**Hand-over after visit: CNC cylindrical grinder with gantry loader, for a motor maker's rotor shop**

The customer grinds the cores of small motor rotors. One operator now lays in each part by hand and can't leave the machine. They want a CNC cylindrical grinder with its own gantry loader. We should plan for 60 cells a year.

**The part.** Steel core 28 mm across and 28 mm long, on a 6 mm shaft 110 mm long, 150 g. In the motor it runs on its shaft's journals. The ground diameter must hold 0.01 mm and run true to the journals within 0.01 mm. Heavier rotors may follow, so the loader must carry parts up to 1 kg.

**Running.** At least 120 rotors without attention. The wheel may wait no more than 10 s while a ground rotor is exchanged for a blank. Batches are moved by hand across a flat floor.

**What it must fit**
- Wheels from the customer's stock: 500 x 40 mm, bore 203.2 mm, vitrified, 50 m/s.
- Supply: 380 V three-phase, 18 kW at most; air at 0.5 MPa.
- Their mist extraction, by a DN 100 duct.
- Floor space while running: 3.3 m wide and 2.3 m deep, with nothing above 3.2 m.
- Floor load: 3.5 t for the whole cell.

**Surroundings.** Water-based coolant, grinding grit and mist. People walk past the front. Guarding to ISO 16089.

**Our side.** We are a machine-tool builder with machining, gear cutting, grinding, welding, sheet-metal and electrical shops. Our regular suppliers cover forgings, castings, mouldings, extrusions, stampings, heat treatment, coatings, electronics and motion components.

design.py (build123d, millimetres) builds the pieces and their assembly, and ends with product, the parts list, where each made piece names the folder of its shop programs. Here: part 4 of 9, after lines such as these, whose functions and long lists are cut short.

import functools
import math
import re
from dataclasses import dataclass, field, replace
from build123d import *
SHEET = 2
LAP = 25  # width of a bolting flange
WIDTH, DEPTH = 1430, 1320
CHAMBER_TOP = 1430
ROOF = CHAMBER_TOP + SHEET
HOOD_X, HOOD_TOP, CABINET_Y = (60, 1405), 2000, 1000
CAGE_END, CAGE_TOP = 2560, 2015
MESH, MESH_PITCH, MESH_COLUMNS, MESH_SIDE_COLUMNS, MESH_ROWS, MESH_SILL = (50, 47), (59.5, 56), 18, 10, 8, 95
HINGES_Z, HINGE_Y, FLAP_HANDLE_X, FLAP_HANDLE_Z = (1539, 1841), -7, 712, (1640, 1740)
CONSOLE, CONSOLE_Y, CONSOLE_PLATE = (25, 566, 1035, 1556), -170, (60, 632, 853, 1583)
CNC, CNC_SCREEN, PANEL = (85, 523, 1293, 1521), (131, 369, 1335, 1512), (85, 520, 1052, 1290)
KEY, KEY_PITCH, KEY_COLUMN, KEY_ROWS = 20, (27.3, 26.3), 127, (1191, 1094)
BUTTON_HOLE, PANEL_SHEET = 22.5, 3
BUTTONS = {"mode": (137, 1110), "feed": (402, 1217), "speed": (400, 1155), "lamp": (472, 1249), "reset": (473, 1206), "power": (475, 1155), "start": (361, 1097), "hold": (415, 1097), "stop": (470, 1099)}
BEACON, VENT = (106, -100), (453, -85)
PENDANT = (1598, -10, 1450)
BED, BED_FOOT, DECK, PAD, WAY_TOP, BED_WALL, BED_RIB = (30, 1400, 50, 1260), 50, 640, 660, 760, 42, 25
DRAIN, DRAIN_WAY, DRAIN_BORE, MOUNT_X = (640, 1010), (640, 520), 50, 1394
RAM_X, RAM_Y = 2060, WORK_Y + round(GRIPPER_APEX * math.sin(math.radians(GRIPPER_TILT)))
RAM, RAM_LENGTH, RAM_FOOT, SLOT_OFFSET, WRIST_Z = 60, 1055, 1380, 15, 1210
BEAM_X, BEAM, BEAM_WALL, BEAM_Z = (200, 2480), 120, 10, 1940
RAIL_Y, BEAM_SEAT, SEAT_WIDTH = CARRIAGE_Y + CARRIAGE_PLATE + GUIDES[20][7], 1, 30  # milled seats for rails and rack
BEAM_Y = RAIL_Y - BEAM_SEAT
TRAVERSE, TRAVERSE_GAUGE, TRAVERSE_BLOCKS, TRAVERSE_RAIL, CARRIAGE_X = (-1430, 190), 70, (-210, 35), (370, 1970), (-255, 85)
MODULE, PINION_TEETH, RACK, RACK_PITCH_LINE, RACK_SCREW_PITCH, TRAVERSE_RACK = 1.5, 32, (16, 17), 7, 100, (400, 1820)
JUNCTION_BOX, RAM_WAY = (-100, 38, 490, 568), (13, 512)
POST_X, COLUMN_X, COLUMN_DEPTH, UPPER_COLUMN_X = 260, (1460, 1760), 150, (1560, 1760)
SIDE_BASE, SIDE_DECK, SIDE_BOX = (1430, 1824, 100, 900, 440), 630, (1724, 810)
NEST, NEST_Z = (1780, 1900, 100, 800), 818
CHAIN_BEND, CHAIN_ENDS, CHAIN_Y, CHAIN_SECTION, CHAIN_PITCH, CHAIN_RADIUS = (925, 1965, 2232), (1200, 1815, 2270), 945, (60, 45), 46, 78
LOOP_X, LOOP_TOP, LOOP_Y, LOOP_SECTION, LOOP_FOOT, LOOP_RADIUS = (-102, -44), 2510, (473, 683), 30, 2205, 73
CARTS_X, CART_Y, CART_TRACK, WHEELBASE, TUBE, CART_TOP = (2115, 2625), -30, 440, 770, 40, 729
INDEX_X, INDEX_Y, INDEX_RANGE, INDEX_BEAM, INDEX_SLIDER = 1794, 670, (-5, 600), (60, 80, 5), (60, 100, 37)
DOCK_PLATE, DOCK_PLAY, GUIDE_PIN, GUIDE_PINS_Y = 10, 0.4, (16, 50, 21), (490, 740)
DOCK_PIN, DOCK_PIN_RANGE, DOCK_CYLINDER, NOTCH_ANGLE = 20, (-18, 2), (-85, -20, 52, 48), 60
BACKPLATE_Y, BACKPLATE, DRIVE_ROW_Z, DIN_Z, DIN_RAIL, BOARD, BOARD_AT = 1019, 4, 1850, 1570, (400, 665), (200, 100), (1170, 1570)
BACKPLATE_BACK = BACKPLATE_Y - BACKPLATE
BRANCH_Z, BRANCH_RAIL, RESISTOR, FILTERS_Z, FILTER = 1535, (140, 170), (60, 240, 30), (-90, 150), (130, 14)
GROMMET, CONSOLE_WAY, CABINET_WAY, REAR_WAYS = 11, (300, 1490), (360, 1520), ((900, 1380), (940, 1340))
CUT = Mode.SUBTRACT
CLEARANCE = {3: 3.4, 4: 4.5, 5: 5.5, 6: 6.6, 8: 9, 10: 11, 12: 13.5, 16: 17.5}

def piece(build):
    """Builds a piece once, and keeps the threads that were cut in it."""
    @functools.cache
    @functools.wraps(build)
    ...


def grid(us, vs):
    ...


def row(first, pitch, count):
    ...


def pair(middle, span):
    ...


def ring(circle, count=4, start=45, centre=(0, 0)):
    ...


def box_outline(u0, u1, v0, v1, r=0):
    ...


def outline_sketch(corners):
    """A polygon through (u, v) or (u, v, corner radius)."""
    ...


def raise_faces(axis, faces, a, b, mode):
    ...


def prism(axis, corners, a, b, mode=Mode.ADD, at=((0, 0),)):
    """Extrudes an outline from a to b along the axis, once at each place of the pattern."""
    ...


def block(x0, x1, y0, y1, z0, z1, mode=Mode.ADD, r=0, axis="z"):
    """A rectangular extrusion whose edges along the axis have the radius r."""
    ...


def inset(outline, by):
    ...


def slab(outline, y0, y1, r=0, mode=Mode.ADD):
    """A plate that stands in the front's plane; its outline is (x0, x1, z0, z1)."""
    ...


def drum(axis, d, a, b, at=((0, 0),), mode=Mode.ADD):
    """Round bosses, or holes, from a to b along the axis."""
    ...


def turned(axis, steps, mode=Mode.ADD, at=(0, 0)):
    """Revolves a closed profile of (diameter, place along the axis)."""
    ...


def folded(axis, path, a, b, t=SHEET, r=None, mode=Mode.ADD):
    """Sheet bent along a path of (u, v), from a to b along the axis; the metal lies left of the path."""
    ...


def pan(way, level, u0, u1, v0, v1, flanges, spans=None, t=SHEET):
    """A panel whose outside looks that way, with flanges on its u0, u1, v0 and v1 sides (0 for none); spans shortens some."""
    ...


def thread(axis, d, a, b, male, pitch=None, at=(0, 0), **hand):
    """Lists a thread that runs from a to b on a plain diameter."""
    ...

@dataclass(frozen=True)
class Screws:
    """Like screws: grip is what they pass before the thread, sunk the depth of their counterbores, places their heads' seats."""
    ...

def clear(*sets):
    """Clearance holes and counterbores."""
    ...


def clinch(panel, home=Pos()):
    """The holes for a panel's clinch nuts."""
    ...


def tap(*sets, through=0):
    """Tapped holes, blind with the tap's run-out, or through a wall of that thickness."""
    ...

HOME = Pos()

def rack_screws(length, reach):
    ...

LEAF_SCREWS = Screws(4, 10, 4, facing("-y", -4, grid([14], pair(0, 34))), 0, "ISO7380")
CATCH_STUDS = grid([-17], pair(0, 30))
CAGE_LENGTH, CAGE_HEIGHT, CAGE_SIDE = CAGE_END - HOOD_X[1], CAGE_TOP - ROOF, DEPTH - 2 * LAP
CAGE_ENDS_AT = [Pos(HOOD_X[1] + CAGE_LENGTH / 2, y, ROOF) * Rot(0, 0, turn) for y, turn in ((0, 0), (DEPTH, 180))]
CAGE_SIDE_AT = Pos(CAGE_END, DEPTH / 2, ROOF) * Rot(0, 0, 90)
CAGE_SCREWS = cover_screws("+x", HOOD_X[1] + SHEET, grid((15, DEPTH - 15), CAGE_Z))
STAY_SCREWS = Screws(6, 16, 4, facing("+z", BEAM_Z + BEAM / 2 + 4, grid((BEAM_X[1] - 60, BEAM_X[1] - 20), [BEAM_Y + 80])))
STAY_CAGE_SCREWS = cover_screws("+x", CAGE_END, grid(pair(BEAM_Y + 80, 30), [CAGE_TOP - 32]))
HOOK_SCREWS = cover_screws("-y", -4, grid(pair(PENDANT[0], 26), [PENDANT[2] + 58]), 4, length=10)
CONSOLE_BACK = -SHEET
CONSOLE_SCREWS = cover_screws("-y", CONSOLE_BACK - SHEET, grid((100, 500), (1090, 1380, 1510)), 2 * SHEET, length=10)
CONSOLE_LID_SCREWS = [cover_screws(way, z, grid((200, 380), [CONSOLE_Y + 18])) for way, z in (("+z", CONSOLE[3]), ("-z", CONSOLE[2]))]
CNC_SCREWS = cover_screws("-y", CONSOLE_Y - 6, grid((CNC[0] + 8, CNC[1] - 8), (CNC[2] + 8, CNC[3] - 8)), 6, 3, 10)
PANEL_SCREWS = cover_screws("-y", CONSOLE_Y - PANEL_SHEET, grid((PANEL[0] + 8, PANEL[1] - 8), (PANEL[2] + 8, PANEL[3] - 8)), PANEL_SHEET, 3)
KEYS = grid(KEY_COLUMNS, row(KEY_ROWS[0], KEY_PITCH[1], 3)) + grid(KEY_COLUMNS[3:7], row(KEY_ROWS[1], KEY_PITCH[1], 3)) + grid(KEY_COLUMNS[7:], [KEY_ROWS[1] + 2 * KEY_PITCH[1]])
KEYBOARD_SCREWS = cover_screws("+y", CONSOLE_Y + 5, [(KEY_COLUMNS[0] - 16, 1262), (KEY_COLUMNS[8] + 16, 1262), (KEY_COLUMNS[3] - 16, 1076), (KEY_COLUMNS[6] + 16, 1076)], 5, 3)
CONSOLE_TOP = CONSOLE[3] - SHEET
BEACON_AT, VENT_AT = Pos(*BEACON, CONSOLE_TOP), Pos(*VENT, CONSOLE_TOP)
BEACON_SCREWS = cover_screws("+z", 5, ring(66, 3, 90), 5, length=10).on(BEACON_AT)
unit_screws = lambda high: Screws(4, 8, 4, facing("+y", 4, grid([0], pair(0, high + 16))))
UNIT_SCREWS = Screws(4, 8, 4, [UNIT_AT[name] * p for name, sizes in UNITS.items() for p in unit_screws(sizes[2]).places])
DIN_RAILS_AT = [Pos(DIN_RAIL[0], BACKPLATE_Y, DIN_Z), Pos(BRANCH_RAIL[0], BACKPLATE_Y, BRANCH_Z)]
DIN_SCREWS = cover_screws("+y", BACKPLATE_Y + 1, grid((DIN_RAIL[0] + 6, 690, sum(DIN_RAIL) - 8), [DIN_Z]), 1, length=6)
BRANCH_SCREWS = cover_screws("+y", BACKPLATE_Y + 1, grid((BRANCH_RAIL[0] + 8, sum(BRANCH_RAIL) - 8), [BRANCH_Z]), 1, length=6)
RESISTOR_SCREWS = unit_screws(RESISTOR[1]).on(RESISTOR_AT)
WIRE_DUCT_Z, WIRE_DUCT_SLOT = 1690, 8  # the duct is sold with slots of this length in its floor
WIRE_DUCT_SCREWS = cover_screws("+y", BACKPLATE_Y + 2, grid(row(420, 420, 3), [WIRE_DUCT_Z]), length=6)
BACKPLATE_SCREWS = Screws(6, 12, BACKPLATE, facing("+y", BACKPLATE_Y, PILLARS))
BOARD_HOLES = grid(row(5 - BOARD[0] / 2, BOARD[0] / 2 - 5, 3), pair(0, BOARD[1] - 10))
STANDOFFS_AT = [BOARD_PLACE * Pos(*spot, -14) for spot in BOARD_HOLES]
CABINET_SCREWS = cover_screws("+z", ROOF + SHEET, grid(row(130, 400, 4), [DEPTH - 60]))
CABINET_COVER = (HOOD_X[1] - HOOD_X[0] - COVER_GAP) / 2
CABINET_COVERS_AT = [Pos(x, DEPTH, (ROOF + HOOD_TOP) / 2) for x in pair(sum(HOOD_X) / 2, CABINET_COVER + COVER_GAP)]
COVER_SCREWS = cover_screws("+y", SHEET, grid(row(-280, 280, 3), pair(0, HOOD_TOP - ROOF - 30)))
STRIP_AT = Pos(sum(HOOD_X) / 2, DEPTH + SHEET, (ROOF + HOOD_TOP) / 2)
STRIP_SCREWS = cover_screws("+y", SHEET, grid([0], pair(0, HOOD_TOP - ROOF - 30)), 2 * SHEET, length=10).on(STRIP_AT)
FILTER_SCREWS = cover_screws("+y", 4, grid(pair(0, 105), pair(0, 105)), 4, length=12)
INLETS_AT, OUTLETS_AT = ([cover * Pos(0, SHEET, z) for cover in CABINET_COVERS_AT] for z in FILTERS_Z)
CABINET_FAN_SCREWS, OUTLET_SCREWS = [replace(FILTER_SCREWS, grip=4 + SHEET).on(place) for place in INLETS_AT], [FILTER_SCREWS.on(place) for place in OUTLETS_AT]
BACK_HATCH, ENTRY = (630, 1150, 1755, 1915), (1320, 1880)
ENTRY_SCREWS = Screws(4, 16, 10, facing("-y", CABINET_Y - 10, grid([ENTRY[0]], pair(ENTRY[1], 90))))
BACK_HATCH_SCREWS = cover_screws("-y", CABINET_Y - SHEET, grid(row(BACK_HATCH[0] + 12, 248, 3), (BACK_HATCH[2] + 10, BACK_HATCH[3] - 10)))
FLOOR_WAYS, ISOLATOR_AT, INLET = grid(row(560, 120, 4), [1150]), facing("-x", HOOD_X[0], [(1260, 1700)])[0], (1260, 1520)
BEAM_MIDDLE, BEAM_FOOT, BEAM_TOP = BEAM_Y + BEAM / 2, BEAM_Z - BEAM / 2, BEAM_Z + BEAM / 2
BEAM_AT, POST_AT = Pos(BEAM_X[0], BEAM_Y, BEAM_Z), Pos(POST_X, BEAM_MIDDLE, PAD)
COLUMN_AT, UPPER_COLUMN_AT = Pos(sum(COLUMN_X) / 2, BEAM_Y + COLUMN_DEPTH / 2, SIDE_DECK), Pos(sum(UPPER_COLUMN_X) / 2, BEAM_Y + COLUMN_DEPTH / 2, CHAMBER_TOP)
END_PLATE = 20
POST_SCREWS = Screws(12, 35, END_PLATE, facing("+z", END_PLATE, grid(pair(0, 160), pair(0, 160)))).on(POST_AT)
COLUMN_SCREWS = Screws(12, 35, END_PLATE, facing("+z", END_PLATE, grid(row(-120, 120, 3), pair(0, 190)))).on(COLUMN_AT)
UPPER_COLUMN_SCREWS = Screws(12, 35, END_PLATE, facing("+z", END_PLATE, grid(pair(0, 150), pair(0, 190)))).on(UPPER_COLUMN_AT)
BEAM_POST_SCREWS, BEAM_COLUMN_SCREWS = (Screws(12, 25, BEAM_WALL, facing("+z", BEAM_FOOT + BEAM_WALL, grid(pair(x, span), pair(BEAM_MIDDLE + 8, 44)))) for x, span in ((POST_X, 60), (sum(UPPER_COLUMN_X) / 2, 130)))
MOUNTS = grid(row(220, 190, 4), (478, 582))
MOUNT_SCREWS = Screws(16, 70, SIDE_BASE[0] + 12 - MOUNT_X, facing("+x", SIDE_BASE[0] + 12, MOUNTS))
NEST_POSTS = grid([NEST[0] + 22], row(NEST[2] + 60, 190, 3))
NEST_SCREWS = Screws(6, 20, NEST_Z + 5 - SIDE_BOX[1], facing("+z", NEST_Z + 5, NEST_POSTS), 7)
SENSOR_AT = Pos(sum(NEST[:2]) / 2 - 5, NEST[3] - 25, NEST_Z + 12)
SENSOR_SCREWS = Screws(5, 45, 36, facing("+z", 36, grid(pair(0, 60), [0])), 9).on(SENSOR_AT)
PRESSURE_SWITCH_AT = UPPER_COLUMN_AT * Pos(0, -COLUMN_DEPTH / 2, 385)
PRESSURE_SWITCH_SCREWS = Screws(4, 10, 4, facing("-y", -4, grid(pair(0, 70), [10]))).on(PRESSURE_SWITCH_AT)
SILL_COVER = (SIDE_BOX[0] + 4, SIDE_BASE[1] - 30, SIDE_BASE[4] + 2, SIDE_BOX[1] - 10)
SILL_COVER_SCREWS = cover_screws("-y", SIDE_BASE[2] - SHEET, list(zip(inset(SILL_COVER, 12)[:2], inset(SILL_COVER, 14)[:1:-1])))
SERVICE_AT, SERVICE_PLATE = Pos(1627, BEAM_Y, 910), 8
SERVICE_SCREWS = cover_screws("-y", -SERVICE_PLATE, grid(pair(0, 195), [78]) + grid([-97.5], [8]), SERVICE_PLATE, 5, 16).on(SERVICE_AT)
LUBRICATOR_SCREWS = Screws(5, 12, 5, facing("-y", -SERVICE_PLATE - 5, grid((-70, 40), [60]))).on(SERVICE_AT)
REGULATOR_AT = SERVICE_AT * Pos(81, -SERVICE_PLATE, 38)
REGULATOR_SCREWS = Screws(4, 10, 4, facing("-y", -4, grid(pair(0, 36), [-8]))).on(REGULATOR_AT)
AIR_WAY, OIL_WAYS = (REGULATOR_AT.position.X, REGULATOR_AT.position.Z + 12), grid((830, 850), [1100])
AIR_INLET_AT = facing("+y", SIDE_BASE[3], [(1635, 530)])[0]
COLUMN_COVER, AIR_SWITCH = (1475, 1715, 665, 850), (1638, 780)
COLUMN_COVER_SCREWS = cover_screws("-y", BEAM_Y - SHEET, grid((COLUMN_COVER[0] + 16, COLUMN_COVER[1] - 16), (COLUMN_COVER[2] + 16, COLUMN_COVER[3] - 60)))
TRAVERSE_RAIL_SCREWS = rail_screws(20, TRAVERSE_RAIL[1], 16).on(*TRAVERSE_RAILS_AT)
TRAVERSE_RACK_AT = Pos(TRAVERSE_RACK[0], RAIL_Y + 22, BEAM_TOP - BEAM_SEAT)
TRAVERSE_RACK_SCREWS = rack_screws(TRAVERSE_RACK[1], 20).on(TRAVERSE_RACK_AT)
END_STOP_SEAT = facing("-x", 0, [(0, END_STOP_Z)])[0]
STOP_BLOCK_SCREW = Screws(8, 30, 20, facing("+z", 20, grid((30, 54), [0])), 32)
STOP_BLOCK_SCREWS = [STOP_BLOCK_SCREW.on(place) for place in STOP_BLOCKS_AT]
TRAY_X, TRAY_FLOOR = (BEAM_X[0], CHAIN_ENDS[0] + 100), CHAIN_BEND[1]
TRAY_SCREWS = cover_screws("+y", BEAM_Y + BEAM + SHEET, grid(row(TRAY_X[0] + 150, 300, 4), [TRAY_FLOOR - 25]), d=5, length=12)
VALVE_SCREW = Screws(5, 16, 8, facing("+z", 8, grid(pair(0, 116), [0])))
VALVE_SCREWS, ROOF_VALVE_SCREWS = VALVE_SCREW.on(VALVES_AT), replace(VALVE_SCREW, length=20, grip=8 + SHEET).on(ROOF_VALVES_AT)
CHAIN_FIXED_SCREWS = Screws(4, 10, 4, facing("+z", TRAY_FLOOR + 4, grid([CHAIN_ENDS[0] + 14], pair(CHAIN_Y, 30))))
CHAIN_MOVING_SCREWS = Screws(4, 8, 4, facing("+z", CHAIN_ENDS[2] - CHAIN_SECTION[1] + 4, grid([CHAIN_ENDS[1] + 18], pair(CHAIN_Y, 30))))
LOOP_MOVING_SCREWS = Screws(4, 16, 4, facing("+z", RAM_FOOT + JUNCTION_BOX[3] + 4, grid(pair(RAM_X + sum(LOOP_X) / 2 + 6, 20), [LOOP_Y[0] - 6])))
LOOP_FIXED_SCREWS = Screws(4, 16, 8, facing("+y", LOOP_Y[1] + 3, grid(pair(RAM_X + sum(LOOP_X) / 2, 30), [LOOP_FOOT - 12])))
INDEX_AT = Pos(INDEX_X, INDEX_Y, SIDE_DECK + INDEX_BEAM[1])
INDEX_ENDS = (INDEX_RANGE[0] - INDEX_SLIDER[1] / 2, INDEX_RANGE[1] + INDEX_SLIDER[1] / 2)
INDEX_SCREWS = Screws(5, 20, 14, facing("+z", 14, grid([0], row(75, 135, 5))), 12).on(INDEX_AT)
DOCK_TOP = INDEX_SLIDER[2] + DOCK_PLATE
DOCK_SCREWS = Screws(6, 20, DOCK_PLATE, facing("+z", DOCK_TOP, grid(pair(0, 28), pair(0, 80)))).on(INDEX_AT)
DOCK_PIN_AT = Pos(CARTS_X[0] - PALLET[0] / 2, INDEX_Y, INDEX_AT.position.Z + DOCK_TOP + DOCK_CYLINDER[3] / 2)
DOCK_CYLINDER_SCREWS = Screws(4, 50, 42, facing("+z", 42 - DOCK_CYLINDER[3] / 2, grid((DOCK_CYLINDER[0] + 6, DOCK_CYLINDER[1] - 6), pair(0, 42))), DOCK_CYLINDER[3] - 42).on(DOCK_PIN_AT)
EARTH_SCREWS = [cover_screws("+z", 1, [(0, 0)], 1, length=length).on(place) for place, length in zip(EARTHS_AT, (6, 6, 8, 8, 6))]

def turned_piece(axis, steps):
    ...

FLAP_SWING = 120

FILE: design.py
@piece
def make_hinge_leaf(fixed):
    side, turn = 1 if fixed else -1, math.radians(FLAP_SWING)
    face = [(-s * math.cos(turn) + HINGE_Y * math.sin(turn), HINGE_Y - s * math.sin(turn) - HINGE_Y * math.cos(turn)) for s in (8, 12)]
    with BuildPart() as leaf:
        block(side * 5.5, side * 23, -4, 0, -25, 25, r=2, axis="y")
        for z0, z1 in [(-25, -8.1), (8.1, 25)] if fixed else [(-8, 8)]:
            drum("z", 10, z0, z1, [(0, HINGE_Y)])
            block(side * 2, side * 7, -4, 0, z0, z1)
        drum("z", 4 if fixed else 4.1, -9, 9, [(0, HINGE_Y)], Mode.ADD if fixed else CUT)
        if fixed:
            prism("z", [*face, (11, -3), (5.6, -3), (4.2, HINGE_Y - 5)], -3, 3)  # stop, which bears on the door
        else:
            block(-16, -5.5, -4, 0, -3.5, 3.5, CUT)
        clear(LEAF_SCREWS if fixed else LEAF_SCREWS.on(Rot(0, 180, 0)))
    return leaf.part


@piece
def make_door_catch():
    with BuildPart() as catch:
        prism("z", [(-24, 0), (-4, 0), (-4, 10), (8, 10), (8, 16), (-10, 16), (-10, 6), (-24, 6)], -22, 22)
        drum("y", CLEARANCE[4], 0, 6, CATCH_STUDS, CUT)
    return catch.part


def cage_openings(columns, fields=(0,)):
    xs = [x for middle in fields for x in row(middle - MESH_PITCH[0] * (columns - 1) / 2, MESH_PITCH[0], columns)]
    prism("y", box_outline(*pair(0, MESH[0]), 0, MESH[1], 3), 0, SHEET, CUT, grid(xs, row(MESH_SILL, MESH_PITCH[1], MESH_ROWS)))


@piece
def make_cage_end(front):
    with BuildPart() as panel:
        pan("-y", 0, *pair(0, CAGE_LENGTH), 0, CAGE_HEIGHT, (LAP,) * 4)
        clear(CAGE_SCREWS.only(*row(0 if front else 3, 1, 3)).seen_from(CAGE_ENDS_AT[not front]))
        if front:
            clinch("Cage front", CAGE_ENDS_AT[0])
        cage_openings(MESH_COLUMNS)
    return panel.part


@piece
def make_cage_side():
    with BuildPart() as panel:
        pan("-y", 0, *pair(0, CAGE_SIDE), 0, CAGE_HEIGHT, (0, 0, LAP, LAP))
        clear(STAY_CAGE_SCREWS.seen_from(CAGE_SIDE_AT))
        cage_openings(MESH_SIDE_COLUMNS, pair(0, CAGE_SIDE / 2))
    return panel.part


@piece
def make_cage_stay():
    with BuildPart() as stay:
        folded("y", [(CAGE_END - SHEET, BEAM_TOP - 34), (CAGE_END - SHEET, BEAM_TOP + 4), (BEAM_X[1] - 75, BEAM_TOP + 4)], *pair(BEAM_Y + 80, 50), 4)
        clear(STAY_SCREWS)
        tap(STAY_CAGE_SCREWS, through=4)
    return stay.part


# ---------------------------------------------------------------- console and pendant

@piece
def make_console_plate():
    with BuildPart() as plate:
        slab(CONSOLE_PLATE, CONSOLE_BACK, 0, 2)
        drum("y", 50, CONSOLE_BACK, 0, [CONSOLE_WAY], CUT)
        clear(CONSOLE_SCREWS)
    return plate.part


@piece
def make_console_box():
    with BuildPart() as box:
        pan("+y", CONSOLE_BACK, *inset(CONSOLE, SHEET), (CONSOLE_BACK - CONSOLE_Y - 2 * SHEET,) * 4)
        drum("y", 50, CONSOLE_BACK - SHEET, CONSOLE_BACK, [CONSOLE_WAY], CUT)
        drum("z", 12, CONSOLE_TOP - SHEET, CONSOLE_TOP, [BEACON], CUT)
        drum("z", BUTTON_HOLE, CONSOLE_TOP - SHEET, CONSOLE_TOP, [VENT], CUT)
        clear(CONSOLE_SCREWS)
        clinch("Console box")
    return box.part


@piece
def make_console_lid():
    with BuildPart() as lid:
        pan("-y", CONSOLE_Y, *CONSOLE, (28,) * 4)
        slab(inset(CNC, 16), CONSOLE_Y, CONSOLE_Y + SHEET, 3, CUT)
        slab(inset(PANEL, 16), CONSOLE_Y, CONSOLE_Y + SHEET, 3, CUT)
        clear(*CONSOLE_LID_SCREWS)
        clinch("Console lid")
    return lid.part


@piece
def make_console_trim():
    with BuildPart() as trim:
        slab((CONSOLE[0] + 4, CONSOLE[0] + 33, CONSOLE[2] + 4, CONSOLE[3] - 4), CONSOLE_Y - SHEET, CONSOLE_Y, 2)
    return trim.part


@piece
def make_cnc_keys():
    with BuildPart() as keys:
        slab(inset(CNC, 12), CONSOLE_Y - 3, CONSOLE_Y - 2)
        prism("y", box_outline(-7, 7, -6.5, 6.5, 2), CONSOLE_Y - 8, CONSOLE_Y - 3, at=grid(row(402, 18.6, 6), row(1322, 19, 10)))
        drum("y", 13, CONSOLE_Y - 8, CONSOLE_Y - 3, grid(row(123, 22.7, 12), [1312]))
    return keys.part


@piece
def make_cnc_screen():
    with BuildPart() as screen:
        slab(inset(CNC_SCREEN, 1.2), CONSOLE_Y - 5.5, CONSOLE_Y - 4)
    return screen.part


@piece
def make_cnc_unit():
    with BuildPart() as unit:
        slab(CNC, CONSOLE_Y - 6, CONSOLE_Y, 4)
        slab(inset(CNC, 18), CONSOLE_Y, CONSOLE_Y + 70, 4)
        slab((95, 113, 1385, 1450), CONSOLE_Y - 9, CONSOLE_Y - 6, 5)  # card slot's flap
        slab(CNC_SCREEN, CONSOLE_Y - 6, CONSOLE_Y - 4, mode=CUT)
        add(make_cnc_keys(), mode=CUT)
        clear(CNC_SCREWS)
    return unit.part


@piece
def make_operator_panel():
    with BuildPart() as panel:
        slab(PANEL, CONSOLE_Y - PANEL_SHEET, CONSOLE_Y, 4)
        prism("y", box_outline(*pair(0, KEY + 1), *pair(0, KEY + 1), 2), CONSOLE_Y - PANEL_SHEET, CONSOLE_Y, CUT, KEYS)
        drum("y", BUTTON_HOLE, CONSOLE_Y - PANEL_SHEET, CONSOLE_Y, list(BUTTONS.values()), CUT)
        clear(PANEL_SCREWS)
        tap(KEYBOARD_SCREWS, through=PANEL_SHEET)
    return panel.part


@piece
def make_keyboard():
    with BuildPart() as keyboard:
        prism("y", [(105, 1268), (105, 1170), (186, 1170), (186, 1070), (314, 1070), (314, 1128), (368, 1128), (368, 1268)], CONSOLE_Y, CONSOLE_Y + 5)
        prism("y", box_outline(*pair(0, KEY), *pair(0, KEY), 2), CONSOLE_Y - 6, CONSOLE_Y, at=KEYS)
        clear(KEYBOARD_SCREWS)
    return keyboard.part


@piece
def make_button(kind, width, height):
    """A 22 mm panel device (IEC 60947-5-1)."""
    with BuildPart() as button:
        drum("z", 22, -34, 1)
        if kind == "square":
            block(*pair(0, width), *pair(0, 34), 0, 4, r=3)
            block(*pair(0, width - 6), *pair(0, 28), 4, height, r=2)
        elif kind == "mushroom":
            turned("z", [(0, 1), (29, 1), (29, height - 14), (width, height - 14), (width, height - 5, 4), (width / 2, height), (0, height)])
        elif kind == "knob":
            turned("z", [(0, 0), (width, 0), (width, 4), (0.7 * width, 7), (0.64 * width, height - 8), (0, height - 8)])
            block(-4, 4, *pair(0, 0.8 * width), 4, height, r=3)
        else:
            turned("z", [(0, 0), (width, 0), (width, height - 2), (width - 6, height - 2), (width - 8, height), (0, height)])
        thread("z", 22, -14, 0, True, 1)
    return button.part


@piece
def make_ring_nut():
    with BuildPart() as nut:
        prism("z", ring(30, 8, 22.5), -6, 0)
        drum("z", 22, -6, 0, mode=CUT)
        thread("z", 22, 0, -6, False, 1)
    return nut.part


@piece
def make_stop_collar():
    return turned_piece("z", box_outline(BUTTON_HOLE, 54, 0, 1))


@piece
def make_beacon_foot():
    with BuildPart() as foot:
        turned("z", [(8, -6), (11.5, -6), (11.5, 0), (82, 0), (82, 5), (54, 5), (50, 14), (24, 16), (24, 101), (8, 101)])
        with Locations((0, 0, 39)):
            Sphere(26)
        drum("z", 8, 0, 101, mode=CUT)
        clear(BEACON_SCREWS.seen_from(BEACON_AT))
    return foot.part


@piece
def make_beacon_lamp():
    return turned_piece("z", [(0, 101), (40, 101), (45, 104), (46, 130), (53, 130), (53, 141), (51, 141), (51, 237, 5), (0, 237)])


@piece
def make_pendant_hook():
    rest = PENDANT[2] + 30
    with BuildPart() as hook:
        folded("x", [(-52, rest + 20), (-52, rest), (0, rest), (0, rest + 38)], *pair(PENDANT[0], 48), 4)
        clear(HOOK_SCREWS)
    return hook.part


PENDANT_FACE, PENDANT_SCREEN, HANDWHEEL = -45, (-83, 83, -142, -54), (0, -268)


@piece
def make_pendant_keys():
    with BuildPart() as keys:
        slab((-54, 54, -240, -166), PENDANT_FACE + 2, PENDANT_FACE + 3)
        prism("y", box_outline(-7.5, 7.5, -6.5, 6.5, 1.5), PENDANT_FACE - 2, PENDANT_FACE + 2, at=grid(row(-45, 18, 6), row(-228, 17, 4)))
        drum("y", 56, PENDANT_FACE - 14, PENDANT_FACE + 3, [HANDWHEEL])
        drum("y", 18, PENDANT_FACE - 8, PENDANT_FACE + 3, [(42, -24)])
        slab((38, 46, -170, -24), PENDANT_FACE + 2, PENDANT_FACE + 3)
        slab((-4, 4, -250, -236), PENDANT_FACE + 2, PENDANT_FACE + 3)
        slab((-54, 54, -300, -242), PENDANT_FACE - 1, PENDANT_FACE + 3, 3)  # the handwheel's bezel and its six keys
        drum("y", 64, PENDANT_FACE - 3, PENDANT_FACE, [HANDWHEEL])
        drum("y", 11, PENDANT_FACE - 4, PENDANT_FACE, grid(pair(0, 88), row(-289, 18, 3)))
    return keys.part


@piece
def make_pendant_screen():
    with BuildPart() as screen:
        slab(PENDANT_SCREEN, PENDANT_FACE + 0.5, PENDANT_FACE + 1.5)
    return screen.part


@piece
def make_pendant_stop():
    return turned_piece("y", [(0, 0), (20, 0), (20, -8), (32, -8), (32, -18, 5), (0, -18)])


@piece
def make_pendant():
    side = [(30, 4, 20), (110, -6, 12), (110, -160, 20), (80, -192, 20), (80, -315, 14)]
    with BuildPart() as pendant:
        prism("y", side + [(-x, z, r) for x, z, r in side[::-1]], PENDANT_FACE, 0)
        fillet(pendant.edges().group_by(Axis.Y)[0], 5)
        folded("y", [(46, -4), (46, 48), (-46, 48), (-46, -4)], -31, -15, 14, 4)  # handle
        folded("y", [(-78, -178), (-112, -184), (-112, -292), (-78, -298)], -40, -8, 5, 10)  # hand strap
        drum("z", 14, -335, -310, [(-70, -22)])
        slab(PENDANT_SCREEN, PENDANT_FACE, PENDANT_FACE + 1.5, mode=CUT)
        add(make_pendant_keys(), mode=CUT)
    return pendant.part


# ---------------------------------------------------------------- cabinet

@piece
def make_cabinet_shell():
    with BuildPart() as shell:
        folded("x", [(DEPTH, HOOD_TOP - 30), (DEPTH, HOOD_TOP), (CABINET_Y, HOOD_TOP), (CABINET_Y, ROOF), (DEPTH, ROOF), (DEPTH, ROOF + 30)], HOOD_X[0] + SHEET, HOOD_X[1] - SHEET)
        slab(inset(BACK_HATCH, 22), CABINET_Y, CABINET_Y + SHEET, 6, CUT)
        drum("y", 60, CABINET_Y, CABINET_Y + SHEET, [ENTRY, CABINET_WAY], CUT)
        drum("z", 60, ROOF, ROOF + SHEET, FLOOR_WAYS, CUT)
        clear(CABINET_SCREWS)
        clinch("Cabinet shell")
    return shell.part


@piece
def make_cabinet_end(side):
    x = HOOD_X[0] if side == "left" else HOOD_X[1] - SHEET
    with BuildPart() as end:
        block(x, x + SHEET, CABINET_Y, DEPTH, ROOF, HOOD_TOP, r=4, axis="x")
        if side == "left":
            drum("x", BUTTON_HOLE, x, x + SHEET, [tuple(ISOLATOR_AT.position)[1:]], CUT)
            drum("x", 32.5, x, x + SHEET, [INLET], CUT)
        else:
            clinch("Cabinet right end")
    return end.part


@piece
def make_cable_gland():
    with BuildPart() as gland:
        turned("z", [(20, -12), (32, -12), (32, 0), (40, 0), (40, 28), (26, 36), (20, 36)])
        thread("z", 32, -12, 0, True, 1.5)
    return gland.part


@piece
def make_pillar():
    with BuildPart() as pillar:
        drum("z", 25, CABINET_Y + SHEET - BACKPLATE_BACK, 0)
        tap(Screws(6, 0, 0, [HOME]), through=BACKPLATE_BACK - CABINET_Y - SHEET)
    return pillar.part


@piece
def make_backplate():
    with BuildPart() as plate:
        slab((HOOD_X[0] + 20, HOOD_X[1] - 20, ROOF + 34, HOOD_TOP - 34), BACKPLATE_BACK, BACKPLATE_Y, 5)
        drum("y", 60, BACKPLATE_BACK, BACKPLATE_Y, [ENTRY, CABINET_WAY], CUT)
        drum("y", 4.2, BACKPLATE_BACK, BACKPLATE_Y, [(p.position.X, p.position.Z) for p in STANDOFFS_AT], CUT)
        clear(BACKPLATE_SCREWS)
        tap(UNIT_SCREWS, RESISTOR_SCREWS, DIN_SCREWS, BRANCH_SCREWS, WIRE_DUCT_SCREWS, EARTH_SCREWS[0], through=BACKPLATE)
    return plate.part


@piece
def make_drive_unit(width, height, depth):
    with BuildPart() as unit:
        block(*pair(0, width), 0, 4, *pair(0, height + 28))
        block(*pair(0, width), 0, depth, *pair(0, height), r=3)
        prism("z", box_outline(-2, 2, 10, 50), *pair(0, height), CUT, grid(row(8 - width / 2, 12, int(width // 12) - 1), [0]))  # heat sink
        prism("y", box_outline(-8, 8, -18, 18), depth, depth + 12, at=grid([0], row(-height / 2 + 30, 45, 3)))  # plugs
        clear(unit_screws(height))
    return unit.part


@piece
def make_resistor():
    width, height, depth = RESISTOR
    with BuildPart() as resistor:
        block(*pair(0, width), 0, 4, *pair(0, height + 28))
        block(*pair(0, width), 0, depth, *pair(0, height))
        prism("z", box_outline(-2, 2, depth - 4, depth), *pair(0, height), CUT, grid(row(-20, 10, 5), [0]))
        clear(unit_screws(height))
    return resistor.part


@piece
def make_din_rail(k):
    """EN 60715 top-hat rail 35 x 7.5."""
    length = (DIN_RAIL, BRANCH_RAIL)[k][1]
    with BuildPart() as rail:
        block(0, length, 0, 7.5, -13.5, 13.5)
        block(0, length, 6.5, 7.5, -17.5, 17.5)
        block(0, length, 1, 7.5, -12.5, 12.5, CUT)
        clear((DIN_SCREWS, BRANCH_SCREWS)[k].seen_from(DIN_RAILS_AT[k]))
    return rail.part


@piece
def make_din_module(width, height, depth):
    with BuildPart() as module:
        block(*pair(0, width), 4, 0.7 * depth, *pair(0, height))
        block(*pair(0, width), 4, depth, -22, 22)
        block(*pair(0, width), 6.5, 7.5, -17.5, 17.5, CUT)
        block(*pair(0, width), 0, 7.5, -16.8, 16.8, CUT)
    return module.part


@piece
def make_wire_duct():
    with BuildPart() as duct:
        block(400, 1280, BACKPLATE_Y, BACKPLATE_Y + 60, *pair(WIRE_DUCT_Z, 40))
        block(400, 1280, BACKPLATE_Y + 2, BACKPLATE_Y + 60, *pair(WIRE_DUCT_Z, 36), CUT)
        prism("z", box_outline(-8, 8, BACKPLATE_Y + 12, BACKPLATE_Y + 60), *pair(WIRE_DUCT_Z, 40), CUT, grid(row(440, 40, 21), [0]))
        with BuildSketch(*WIRE_DUCT_SCREWS.places):
            SlotOverall(WIRE_DUCT_SLOT, CLEARANCE[WIRE_DUCT_SCREWS.d])
        extrude(amount=-WIRE_DUCT_SCREWS.grip, mode=CUT)
    return duct.part


@piece
def make_earth_lug():
    with BuildPart() as lug:
        block(-5, 12, -5, 5, 0, 1, r=4)
        drum("x", 6, 8, 20, [(0, 3.2)])
        drum("z", CLEARANCE[4], 0, 1, mode=CUT)
    return lug.part


@piece
def make_standoff():
    return turned_piece("z", box_outline(3, 4.2, 0, 14))


@piece
def make_interface_board():
    with BuildPart() as board:
        block(*pair(0, BOARD[0]), *pair(0, BOARD[1]), 0, 1.6)
        drum("z", 3.2, 0, 1.6, BOARD_HOLES, CUT)
    return board.part


@piece
def make_cabinet_cover():
    """Covers, strip and back hatch lie on foam tape, which isn't drawn."""
    with BuildPart() as cover:
        slab((*pair(0, CABINET_COVER), *pair(0, HOOD_TOP - ROOF - 4)), 0, SHEET, 4)
        drum("y", 114, 0, SHEET, grid([0], FILTERS_Z), CUT)  # the fan blows filtered air in below, and it leaves above
        clear(COVER_SCREWS, CABINET_FAN_SCREWS[0].seen_from(CABINET_COVERS_AT[0]))
        clinch("Cabinet cover-1", CABINET_COVERS_AT[0])
    return cover.part


@piece
def make_cover_strip():
    with BuildPart() as strip:
        slab((-20, 20, *pair(0, HOOD_TOP - ROOF - 4)), 0, SHEET, 3)
        clear(STRIP_SCREWS.seen_from(STRIP_AT))
    return strip.part


@piece
def make_air_filter():
    """The mat behind the louvres isn't drawn."""
    size, depth = FILTER
    with BuildPart() as grille:
        slab((*pair(0, size), *pair(0, size)), 0, 4, 6)
        drum("y", 122, 4, depth)
        drum("y", 114, 0, depth, mode=CUT)
        for z in row(-48, 12, 9):
            half = math.sqrt(59 ** 2 - z ** 2)
            block(-half, half, depth - 4, depth, z - 1, z + 1)
        clear(FILTER_SCREWS)
    return grille.part


@piece
def make_fan():
    with BuildPart() as fan:
        slab((-60, 60, -60, 60), -38 - SHEET, -SHEET, 6)
        turned("y", box_outline(50, 114, -38 - SHEET, -SHEET), CUT)
        block(-58, 58, -5 - SHEET, -SHEET, -4, 4)
        tap(CABINET_FAN_SCREWS[0].seen_from(INLETS_AT[0]))
    return fan.part


@piece
def make_back_hatch():
    with BuildPart() as hatch:
        slab(BACK_HATCH, CABINET_Y - SHEET, CABINET_Y, 4)
        clear(BACK_HATCH_SCREWS)
    return hatch.part


@piece
def make_cable_entry():
    with BuildPart() as entry:
        slab((*pair(ENTRY[0], 70), *pair(ENTRY[1], 106)), CABINET_Y - 10, CABINET_Y, 6)
        slab((*pair(ENTRY[0], 40), *pair(ENTRY[1], 40)), CABINET_Y - 10, CABINET_Y, 6, CUT)
        clear(ENTRY_SCREWS)
    return entry.part


# ---------------------------------------------------------------- loader frame

def box_tube(axis, width, height, wall, a, b, r=None):
    r = r or 2 * wall
    prism(axis, box_outline(*pair(0, width), *pair(0, height), r), a, b)
    prism(axis, box_outline(*pair(0, width - 2 * wall), *pair(0, height - 2 * wall), r - wall), a, b, CUT)


def end_plate(width, depth, z, way=0):
    block(*pair(0, width), *pair(0, depth), z, z + END_PLATE, r=6)
    if way:
        drum("z", way, z, z + END_PLATE, mode=CUT)


POST_TOP, COLUMN_TOP, UPPER_TOP = BEAM_FOOT - PAD - END_PLATE, CHAMBER_TOP - SIDE_DECK - END_PLATE, BEAM_FOOT - CHAMBER_TOP - END_PLATE
COLUMN_WIDTH, UPPER_WIDTH, FLANGE_DEPTH, COLUMN_WALL = COLUMN_X[1] - COLUMN_X[0], UPPER_COLUMN_X[1] - UPPER_COLUMN_X[0], 230, 6


@piece
def make_post():
    with BuildPart() as post:
        box_tube("z", BEAM, BEAM, COLUMN_WALL, END_PLATE, POST_TOP)
    return post.part


@piece
def make_post_foot():
    with BuildPart() as plate:
        end_plate(200, 200, 0, 40)
        clear(POST_SCREWS.seen_from(POST_AT))
    return plate.part


@piece
def make_post_cap():
    with BuildPart() as plate:
        end_plate(BEAM, BEAM, POST_TOP)
        tap(BEAM_POST_SCREWS.seen_from(POST_AT), through=END_PLATE)
    return plate.part

@piece
def make_column():
    with BuildPart() as column:
        box_tube("z", COLUMN_WIDTH, COLUMN_DEPTH, COLUMN_WALL, END_PLATE, COLUMN_TOP)
        tap(SERVICE_SCREWS.seen_from(COLUMN_AT), COLUMN_COVER_SCREWS.seen_from(COLUMN_AT), through=COLUMN_WALL)
        drum("y", 22, -COLUMN_DEPTH / 2, 0, [(AIR_SWITCH[0] - COLUMN_AT.position.X, AIR_SWITCH[1] - SIDE_DECK)], CUT)
        drum("y", 12, -COLUMN_DEPTH / 2, 0, [(AIR_WAY[0] - COLUMN_AT.position.X, AIR_WAY[1] - SIDE_DECK)], CUT)
        thread("y", 22, -COLUMN_DEPTH / 2, COLUMN_WALL - COLUMN_DEPTH / 2, False, 1, (AIR_SWITCH[0] - COLUMN_AT.position.X, AIR_SWITCH[1] - SIDE_DECK))
    return column.part


@piece
def make_column_foot():
    with BuildPart() as plate:
        end_plate(COLUMN_WIDTH, FLANGE_DEPTH, 0, 80)
        clear(COLUMN_SCREWS.seen_from(COLUMN_AT))
    return plate.part


@piece
def make_column_head():
    with BuildPart() as plate:
        end_plate(COLUMN_WIDTH, FLANGE_DEPTH, COLUMN_TOP, 80)
        tap(UPPER_COLUMN_SCREWS.seen_from(COLUMN_AT), through=END_PLATE)
    return plate.part


@piece
def make_upper_column():
    with BuildPart() as column:
        box_tube("z", UPPER_WIDTH, COLUMN_DEPTH, COLUMN_WALL, END_PLATE, UPPER_TOP)
        drum("y", 24, 0, COLUMN_DEPTH / 2, [(0, UPPER_TOP - 80)], CUT)
        drum("y", 16, -COLUMN_DEPTH / 2, 0, [(0, UPPER_TOP - 80)], CUT)
        tap(PRESSURE_SWITCH_SCREWS.seen_from(UPPER_COLUMN_AT), through=COLUMN_WALL)
    return column.part


@piece
def make_pressure_switch():
    with BuildPart() as switch:
        slab((-43, 43, -28, 42), -4, 0, 4)
        slab((-26, 26, -48, 36), -22, 0, 4)
        clear(PRESSURE_SWITCH_SCREWS.seen_from(PRESSURE_SWITCH_AT))
    return switch.part


@piece
def make_upper_foot():
    with BuildPart() as plate:
        end_plate(UPPER_WIDTH, FLANGE_DEPTH, 0, 100)
        clear(UPPER_COLUMN_SCREWS.seen_from(UPPER_COLUMN_AT))
    return plate.part


@piece
def make_upper_cap():
    with BuildPart() as plate:
        end_plate(UPPER_WIDTH, COLUMN_DEPTH, UPPER_TOP)
        tap(BEAM_COLUMN_SCREWS.seen_from(UPPER_COLUMN_AT), through=END_PLATE)
    return plate.part


BASE_AT = Pos(SIDE_BASE[0], SIDE_BASE[2], SIDE_BASE[4])
BASE_WIDTH, BASE_DEPTH, BASE_HIGH, BASE_PLATE, BASE_END = SIDE_BASE[1] - SIDE_BASE[0], SIDE_BASE[3] - SIDE_BASE[2], SIDE_DECK - SIDE_BASE[4], 12, 8
BASE_REAR_AT = BASE_AT * Pos(0, BASE_DEPTH - BASE_END, 0)
SILL_AT, SILL = Pos((SIDE_BOX[0] + SIDE_BASE[1]) / 2, SIDE_BASE[2], (SIDE_DECK + SIDE_BOX[1]) / 2), 490


@piece
def make_base_back():
    with BuildPart() as plate:
        block(0, BASE_PLATE, BASE_END, BASE_DEPTH - BASE_END, 0, BASE_HIGH - BASE_PLATE)
        clear(MOUNT_SCREWS.seen_from(BASE_AT))
    return plate.part


@piece
def make_base_deck():
    with BuildPart() as plate:
        block(0, BASE_WIDTH, BASE_END, BASE_DEPTH - BASE_END, BASE_HIGH - BASE_PLATE, BASE_HIGH)
        drum("z", 80, 0, BASE_HIGH, [tuple(COLUMN_AT.position - BASE_AT.position)[:2]], CUT)
        tap(COLUMN_SCREWS.seen_from(BASE_AT), through=BASE_PLATE)
    return plate.part


@piece
def make_base_end(front):
    sill, top = SIDE_BOX[0] - SIDE_BASE[0], SIDE_BOX[1] - SIDE_BASE[4]
    with BuildPart() as plate:
        prism("y", [(0, 0), (BASE_WIDTH, 0), *([(BASE_WIDTH, top, 8), (sill, top, 8), (sill, BASE_HIGH, 4)] if front else [(BASE_WIDTH, BASE_HIGH)]), (0, BASE_HIGH)], 0, BASE_END)
        if front:
            prism("y", [(2, 0), (2, -16, 3), (18, -16, 3), (18, 0)], 0, BASE_END)
            tap(SILL_COVER_SCREWS.seen_from(BASE_AT), through=BASE_END)
        else:
            tap(Screws(12, 0, 0, [BASE_REAR_AT.inverse() * AIR_INLET_AT]), through=BASE_END)
    return plate.part


@piece
def make_air_inlet():
    with BuildPart() as inlet:
        prism("z", ring(19.6, 6, 0), 0, 6)
        turned("z", [(0, -14), (12, -14), (12, 0), (10, 0), (10, 14), (12, 15), (12, 18), (9, 26), (0, 26)])
        drum("z", 6, -14, 26, mode=CUT)
        thread("z", 12, -14, 0, True)
    return inlet.part


@piece
def make_base_wall():
    with BuildPart() as plate:
        block(BASE_WIDTH - 4, BASE_WIDTH, BASE_END, BASE_DEPTH - BASE_END, 0, BASE_HIGH - BASE_PLATE)
        drum("x", 36, BASE_WIDTH - 4, BASE_WIDTH, [(y - SIDE_BASE[2], z - SIDE_BASE[4]) for y, z in MOUNTS], CUT)  # for the key
    return plate.part


@piece
def make_base_lip():
    with BuildPart() as lip:
        block(35, SIDE_BOX[0] - SIDE_BASE[0] - 15, -4, 0, BASE_HIGH - 57, BASE_HIGH)
    return lip.part


@piece
def make_base_sill():
    with BuildPart() as sill:
        box_tube("y", SIDE_BASE[1] - SIDE_BOX[0], SIDE_BOX[1] - SIDE_DECK, COLUMN_WALL, BASE_END, SILL)
        tap(NEST_SCREWS.seen_from(SILL_AT), through=COLUMN_WALL)
    return sill.part


@piece
def make_sill_cover():
    with BuildPart() as cover:
        slab(SILL_COVER, SIDE_BASE[2] - SHEET, SIDE_BASE[2], 2)
        clear(SILL_COVER_SCREWS)
    return cover.part


INDEX_BEAM_AT = INDEX_AT * Pos(0, 0, -INDEX_BEAM[1] / 2)


@piece
def make_index_beam():
    with BuildPart() as beam:
        box_tube("y", *INDEX_BEAM, SIDE_BASE[2] + SILL - INDEX_Y, INDEX_ENDS[1] + 20)
        tap(INDEX_SCREWS.seen_from(INDEX_BEAM_AT), through=INDEX_BEAM[2])
    return beam.part


@piece
def make_index_actuator():
    front, rear = INDEX_ENDS
    with BuildPart() as actuator:
        block(-20, 20, front, rear, 0, 26)
        block(-25, 25, front - 15, front, 0, 36, r=3)
        block(-25, 25, rear, rear + 20, 0, 36, r=3)
        block(-21, 21, rear + 20, rear + 130, 0, 42, r=5, axis="y")  # motor and driver
        clear(INDEX_SCREWS.seen_from(INDEX_AT))
    return actuator.part


@piece
def make_index_slider():
    width, length, top = INDEX_SLIDER
    with BuildPart() as slider:
        block(*pair(0, width), *pair(0, length), 4, top)
        block(-20.05, 20.05, *pair(0, length), 0, 26.05, CUT)
        tap(DOCK_SCREWS.seen_from(INDEX_AT), through=top - 26.05)
    return slider.part


@piece
def make_cart_dock():
    """A fork that leads the pallet's two guide pins; the dock pin then presses them against its outer jaw."""
    (width, length, top), middle = INDEX_SLIDER, CARTS_X[0] - CART_TRACK / 2 - INDEX_X
    outer, inner = middle + GUIDE_PIN[0] / 2, middle - GUIDE_PIN[0] / 2 - DOCK_PLAY
    throat, end = CART_Y + GUIDE_PINS_Y[0] - INDEX_Y - 30, CART_Y + WHEELBASE - INDEX_Y + 10
    left, right, mouth = inner - 50, outer + 28, throat - 60
    with BuildPart() as dock:
        prism("z", [(-width / 2, -length / 2, 4), (left, -length / 2, 10), (left, mouth, 4), (inner - 19, mouth, 4), (inner, throat, 20), (inner, end, 8), (outer, end, 8), (outer, throat, 20),
                    (outer + 19, mouth, 4), (right, mouth, 4), (right, end + 40, 4), (left, end + 40, 4), (left, length / 2, 10), (-width / 2, length / 2, 4)], top, DOCK_TOP)
        clear(DOCK_SCREWS.seen_from(INDEX_AT))
        tap(DOCK_CYLINDER_SCREWS.seen_from(INDEX_AT), through=DOCK_PLATE)
    return dock.part


DOCK_PISTON, NOTCH_DEPTH = (-60, -50), DOCK_PIN / 2 / math.tan(math.radians(NOTCH_ANGLE / 2))


@piece
def make_dock_cylinder():
    back, front, width, height = DOCK_CYLINDER
    with BuildPart() as cylinder:
        block(back, front, *pair(0, width), *pair(0, height), r=2, axis="x")
        drum("x", 32, DOCK_PISTON[0] + DOCK_PIN_RANGE[0], DOCK_PISTON[1] + DOCK_PIN_RANGE[1], mode=CUT)
        drum("x", DOCK_PIN + 0.05, DOCK_PISTON[1], front, mode=CUT)
        clear(DOCK_CYLINDER_SCREWS.seen_from(DOCK_PIN_AT))
    return cylinder.part


@piece
def make_dock_pin():
    back, front = DOCK_PISTON
    return turned_piece("x", [(0, back), (31.9, back), (31.9, front), (DOCK_PIN, front), (DOCK_PIN, 0), (DOCK_PIN / 2, NOTCH_DEPTH / 2), (0, NOTCH_DEPTH / 2)])


@piece
def make_base_spacer():
    return turned_piece("x", box_outline(20, 40, MOUNT_X - SIDE_BASE[0], 0))


@piece
def make_nest_bar():
    with BuildPart() as bar:
        block(*pair(NEST_POSTS[0][0], 30), NEST[2] + 30, NEST[2] + 470, SIDE_BOX[1], NEST_Z)
        clear(NEST_SCREWS)
    return bar.part


@piece
def make_nest_plate():
    with BuildPart() as plate:
        block(*NEST, NEST_Z, NEST_Z + 12, r=4)
        prism("z", box_outline(-10, 10, -15, 15, 4), NEST_Z + 8, NEST_Z + 12, CUT, grid(pair(NEST[0] + 72, 48), row(NEST[2] + 50, 110, 5)))  # nests for sample parts
        clear(NEST_SCREWS)
        tap(SENSOR_SCREWS, through=12)
    return plate.part


@piece
def make_part_sensor():
    with BuildPart() as sensor:
        block(-45, 45, -25, 25, 0, 45, r=6)
        clear(SENSOR_SCREWS.seen_from(SENSOR_AT))
    return sensor.part


@piece
def make_column_cover():
    with BuildPart() as cover:
        slab(COLUMN_COVER, BEAM_Y - SHEET, BEAM_Y, 22)
        drum("y", BUTTON_HOLE, BEAM_Y - SHEET, BEAM_Y, [AIR_SWITCH], CUT)
        clear(COLUMN_COVER_SCREWS)
    return cover.part


@piece
def make_service_plate():
    with BuildPart() as plate:
        slab((-108, 108, -4, 90), -SERVICE_PLATE, 0, 3)
        drum("y", 12, -SERVICE_PLATE, 0, [(AIR_WAY[0] - SERVICE_AT.position.X, AIR_WAY[1] - SERVICE_AT.position.Z)], CUT)
        clear(SERVICE_SCREWS.seen_from(SERVICE_AT))
        tap(LUBRICATOR_SCREWS.seen_from(SERVICE_AT), REGULATOR_SCREWS.seen_from(SERVICE_AT), through=SERVICE_PLATE)
    return plate.part


@piece
def make_lubricator(part):
    back = -SERVICE_PLATE
    with BuildPart() as unit:
        if part == "pump":
            slab((-78, 48, 54, 66), back - 5, back)
            slab((-57, 8, -20, 72), back - 5, back)
            slab((-57, 8, 35, 72), back - 70, back, 4)
            slab((-82, 33, -90, -10), back - 100, back, 5)
            clear(LUBRICATOR_SCREWS.seen_from(SERVICE_AT))
        elif part == "tank":
            block(-79, 51, back - 105, back - 5, -10, 35, r=5)
        else:
            slab((33, 100, -76, -12), back - 110, back - 40, 3)
            drum("y", 9, back - 112, back - 110, grid(row(48, 19, 3), row(-62, 18, 3)))
    return unit.part


@piece
def make_regulator():
    with BuildPart() as regulator:
        slab((-24, 24, -26, 24), -4, 0, 3)
        slab((-11, 11, -26, 24), -50, 0)
        drum("y", 38, -72, -50, [(0, 17)])
        drum("y", 27, -64, -50, [(0, -18)])
        clear(REGULATOR_SCREWS.seen_from(REGULATOR_AT))
    return regulator.part


BEAM_HOME, BEAM_LENGTH = BEAM_AT * Pos(0, BEAM / 2, 0), BEAM_X[1] - BEAM_X[0]
RAIL_SEATS_Z, RACK_SEAT_Y = pair(0, TRAVERSE_GAUGE + 4), TRAVERSE_RACK_AT.position.Y - BEAM_MIDDLE


@piece
def make_beam():
    mounts = [s.seen_from(BEAM_HOME) for s in (BEAM_POST_SCREWS, BEAM_COLUMN_SCREWS)]
    with BuildPart() as beam:
        box_tube("x", BEAM, BEAM, BEAM_WALL, 0, BEAM_LENGTH, 15)
        prism("x", box_outline(*pair(0, 2 * BEAM_SEAT), *pair(0, SEAT_WIDTH)), 0, BEAM_LENGTH, CUT, grid([-BEAM / 2], RAIL_SEATS_Z))
        block(0, BEAM_LENGTH, *pair(RACK_SEAT_Y, SEAT_WIDTH), BEAM / 2 - BEAM_SEAT, BEAM / 2, CUT)
        clear(*mounts)
        drum("z", 22, 0, BEAM, [tuple(p.position)[:2] for s in mounts for p in s.places], CUT)  # for the key
        tap(*[s.seen_from(BEAM_HOME) for s in (TRAVERSE_RAIL_SCREWS, TRAVERSE_RACK_SCREWS)], through=BEAM_WALL - BEAM_SEAT)
        tap(*[s.seen_from(BEAM_HOME) for s in (*STOP_BLOCK_SCREWS, TRAY_SCREWS, VALVE_SCREWS, STAY_SCREWS)], through=BEAM_WALL)
    return beam.part


@piece
def make_stop_block():
    with BuildPart() as stop:
        block(0, 66, -18, 18, 0, 52, r=3)
        clear(STOP_BLOCK_SCREW)
        tap(Screws(8, 10, 0, [END_STOP_SEAT]))
    return stop.part


@piece
def make_end_stop(d, length, stud):
    with BuildPart() as buffer:
        turned("z", [(0, -stud - 2), (stud, -stud - 2), (stud, 0), (d, 0), (d, length, 3), (0, length)])
        thread("z", stud, -stud - 2, 0, True)
    return buffer.part


@piece
def make_chain_tray():
    back = BEAM_Y + BEAM + SHEET
    with BuildPart() as tray:
        folded("x", [(back, TRAY_FLOOR - 40), (back, TRAY_FLOOR - SHEET), (CHAIN_Y + 42, TRAY_FLOOR - SHEET), (CHAIN_Y + 42, TRAY_FLOOR + 25)], *TRAY_X)
        clear(TRAY_SCREWS)
        clinch("Chain tray")
    return tray.part


@piece
def make_valve_island():
    with BuildPart() as island:
        block(-65, 65, -22, 35, 0, 8)
        block(-50, 50, -22, 35, 0, 30)
        prism("z", box_outline(-9, 9, -22, 35, 1), 30, 52, at=grid(row(-40, 20, 5), [0]))
        clear(VALVE_SCREW)
    return island.part


def chain_links(axis, path, width, height, r, pitch):
    """An energy chain along a path: side bands with their pivots, and a crossbar in each link."""
    ways = [(Vector(*q) - Vector(*p)).normalized() for p, q in zip(path, path[1:])]
    turns = list(zip(ways[:1] + ways, ways + ways[-1:]))
    inward = lambda by: [tuple(Vector(*p) + Vector(-a.Y - b.Y, a.X + b.X) / (1 + a.dot(b)) * by)[:2] for p, (a, b) in zip(path, turns)]
    folded(axis, path, -width / 2, width / 2, height, r)
    folded(axis, inward(3), 7 - width / 2, width / 2 - 7, height - 6, r + 3, CUT)
    middle = Wire.make_polygon([(*p, 0) for p in inward(height / 2)], close=False)
    middle = middle.fillet_2d(r + height / 2, [v for v in middle.vertices() if any(math.dist((v.X, v.Y), p) < 1e-4 for p in inward(height / 2)[1:-1])])
    links = [(middle.position_at(s / middle.length), middle.tangent_at(s / middle.length)) for s in row(pitch, pitch, int(middle.length // pitch) - 1)]
    places = [Pos(p) * Rot(0, 0, math.degrees(math.atan2(t.Y, t.X))) for p, t in links]
    raise_faces(axis, [p * outline_sketch(box_outline(*pair(0, 0.5 * pitch), *pair(0, height + 6))) for p in places], 0.26 * -width, 0.26 * width, CUT)
    for side in (-1, 1):
        drum(axis, 0.36 * height, side * (width / 2 - 3), side * width / 2, [tuple(p)[:2] for p, _ in links], CUT)
        raise_faces(axis, [p * outline_sketch(box_outline(*pair(pitch / 2, 1.5), *pair(0, height + 6))) for p in places], *sorted((side * (width / 2 - 2), side * width / 2)), CUT)


CHAIN_AT, LOOP_AT = Pos(0, CHAIN_Y, 0), Pos(RAM_X + sum(LOOP_X) / 2, 0, 0)


@piece
def make_traverse_chain():
    (fixed, moving, top), (left, floor, knee), (width, height) = CHAIN_ENDS, CHAIN_BEND, CHAIN_SECTION
    with BuildPart() as chain:
        chain_links("y", [(moving, top), (left, knee), (left, floor), (fixed, floor)], width, height, CHAIN_RADIUS, CHAIN_PITCH)
        block(fixed - 8, fixed + 26, *pair(0, width), floor, floor + 4)
        block(moving - 8, moving + 30, *pair(0, width), top - height, top - height + 4)
        clear(CHAIN_FIXED_SCREWS.seen_from(CHAIN_AT), CHAIN_MOVING_SCREWS.seen_from(CHAIN_AT))
    return chain.part


@piece
def make_lift_chain():
    (front, rear), width, foot = LOOP_Y, LOOP_X[1] - LOOP_X[0], RAM_FOOT + JUNCTION_BOX[3]
    with BuildPart() as chain:
        chain_links("x", [(rear, LOOP_FOOT), (rear, LOOP_TOP), (front, LOOP_TOP), (front, foot)], width, LOOP_SECTION, LOOP_RADIUS, CHAIN_PITCH)
        block(*pair(0, width), front - 13, front + 2, foot, foot + 4)
        block(*pair(0, width), rear - 5, rear, LOOP_FOOT - 22, LOOP_FOOT + 5)
        clear(LOOP_MOVING_SCREWS.seen_from(LOOP_AT), LOOP_FIXED_SCREWS.seen_from(LOOP_AT))
    return chain.part


# ---------------------------------------------------------------- carriage and ram

TOOTH_PITCH, BACKLASH, PRESSURE = math.pi * MODULE, 0.16, math.radians(20)


@piece
def make_rack(length, mesh):
    """Teeth look to +y; a gap lies at mesh, where the pinion stands."""
    tip, root, back = RACK_PITCH_LINE + MODULE, RACK_PITCH_LINE - 1.25 * MODULE, RACK_PITCH_LINE + MODULE - RACK[0]
    gap = lambda y: TOOTH_PITCH / 4 + BACKLASH / 4 + (y - RACK_PITCH_LINE) * math.tan(PRESSURE)
    gaps = [x for x in row(mesh % TOOTH_PITCH, TOOTH_PITCH, int(length / TOOTH_PITCH) + 1) if 2 < x < length - 2]
    with BuildPart() as rack:
        prism("z", [(length, tip), (length, back), (0, back), (0, tip)] + [(x + side * gap(y), y) for x in gaps for side, y in ((-1, tip), (-1, root), (1, root), (1, tip))], 0, RACK[1])
        clear(rack_screws(length, 0))
    return rack.part
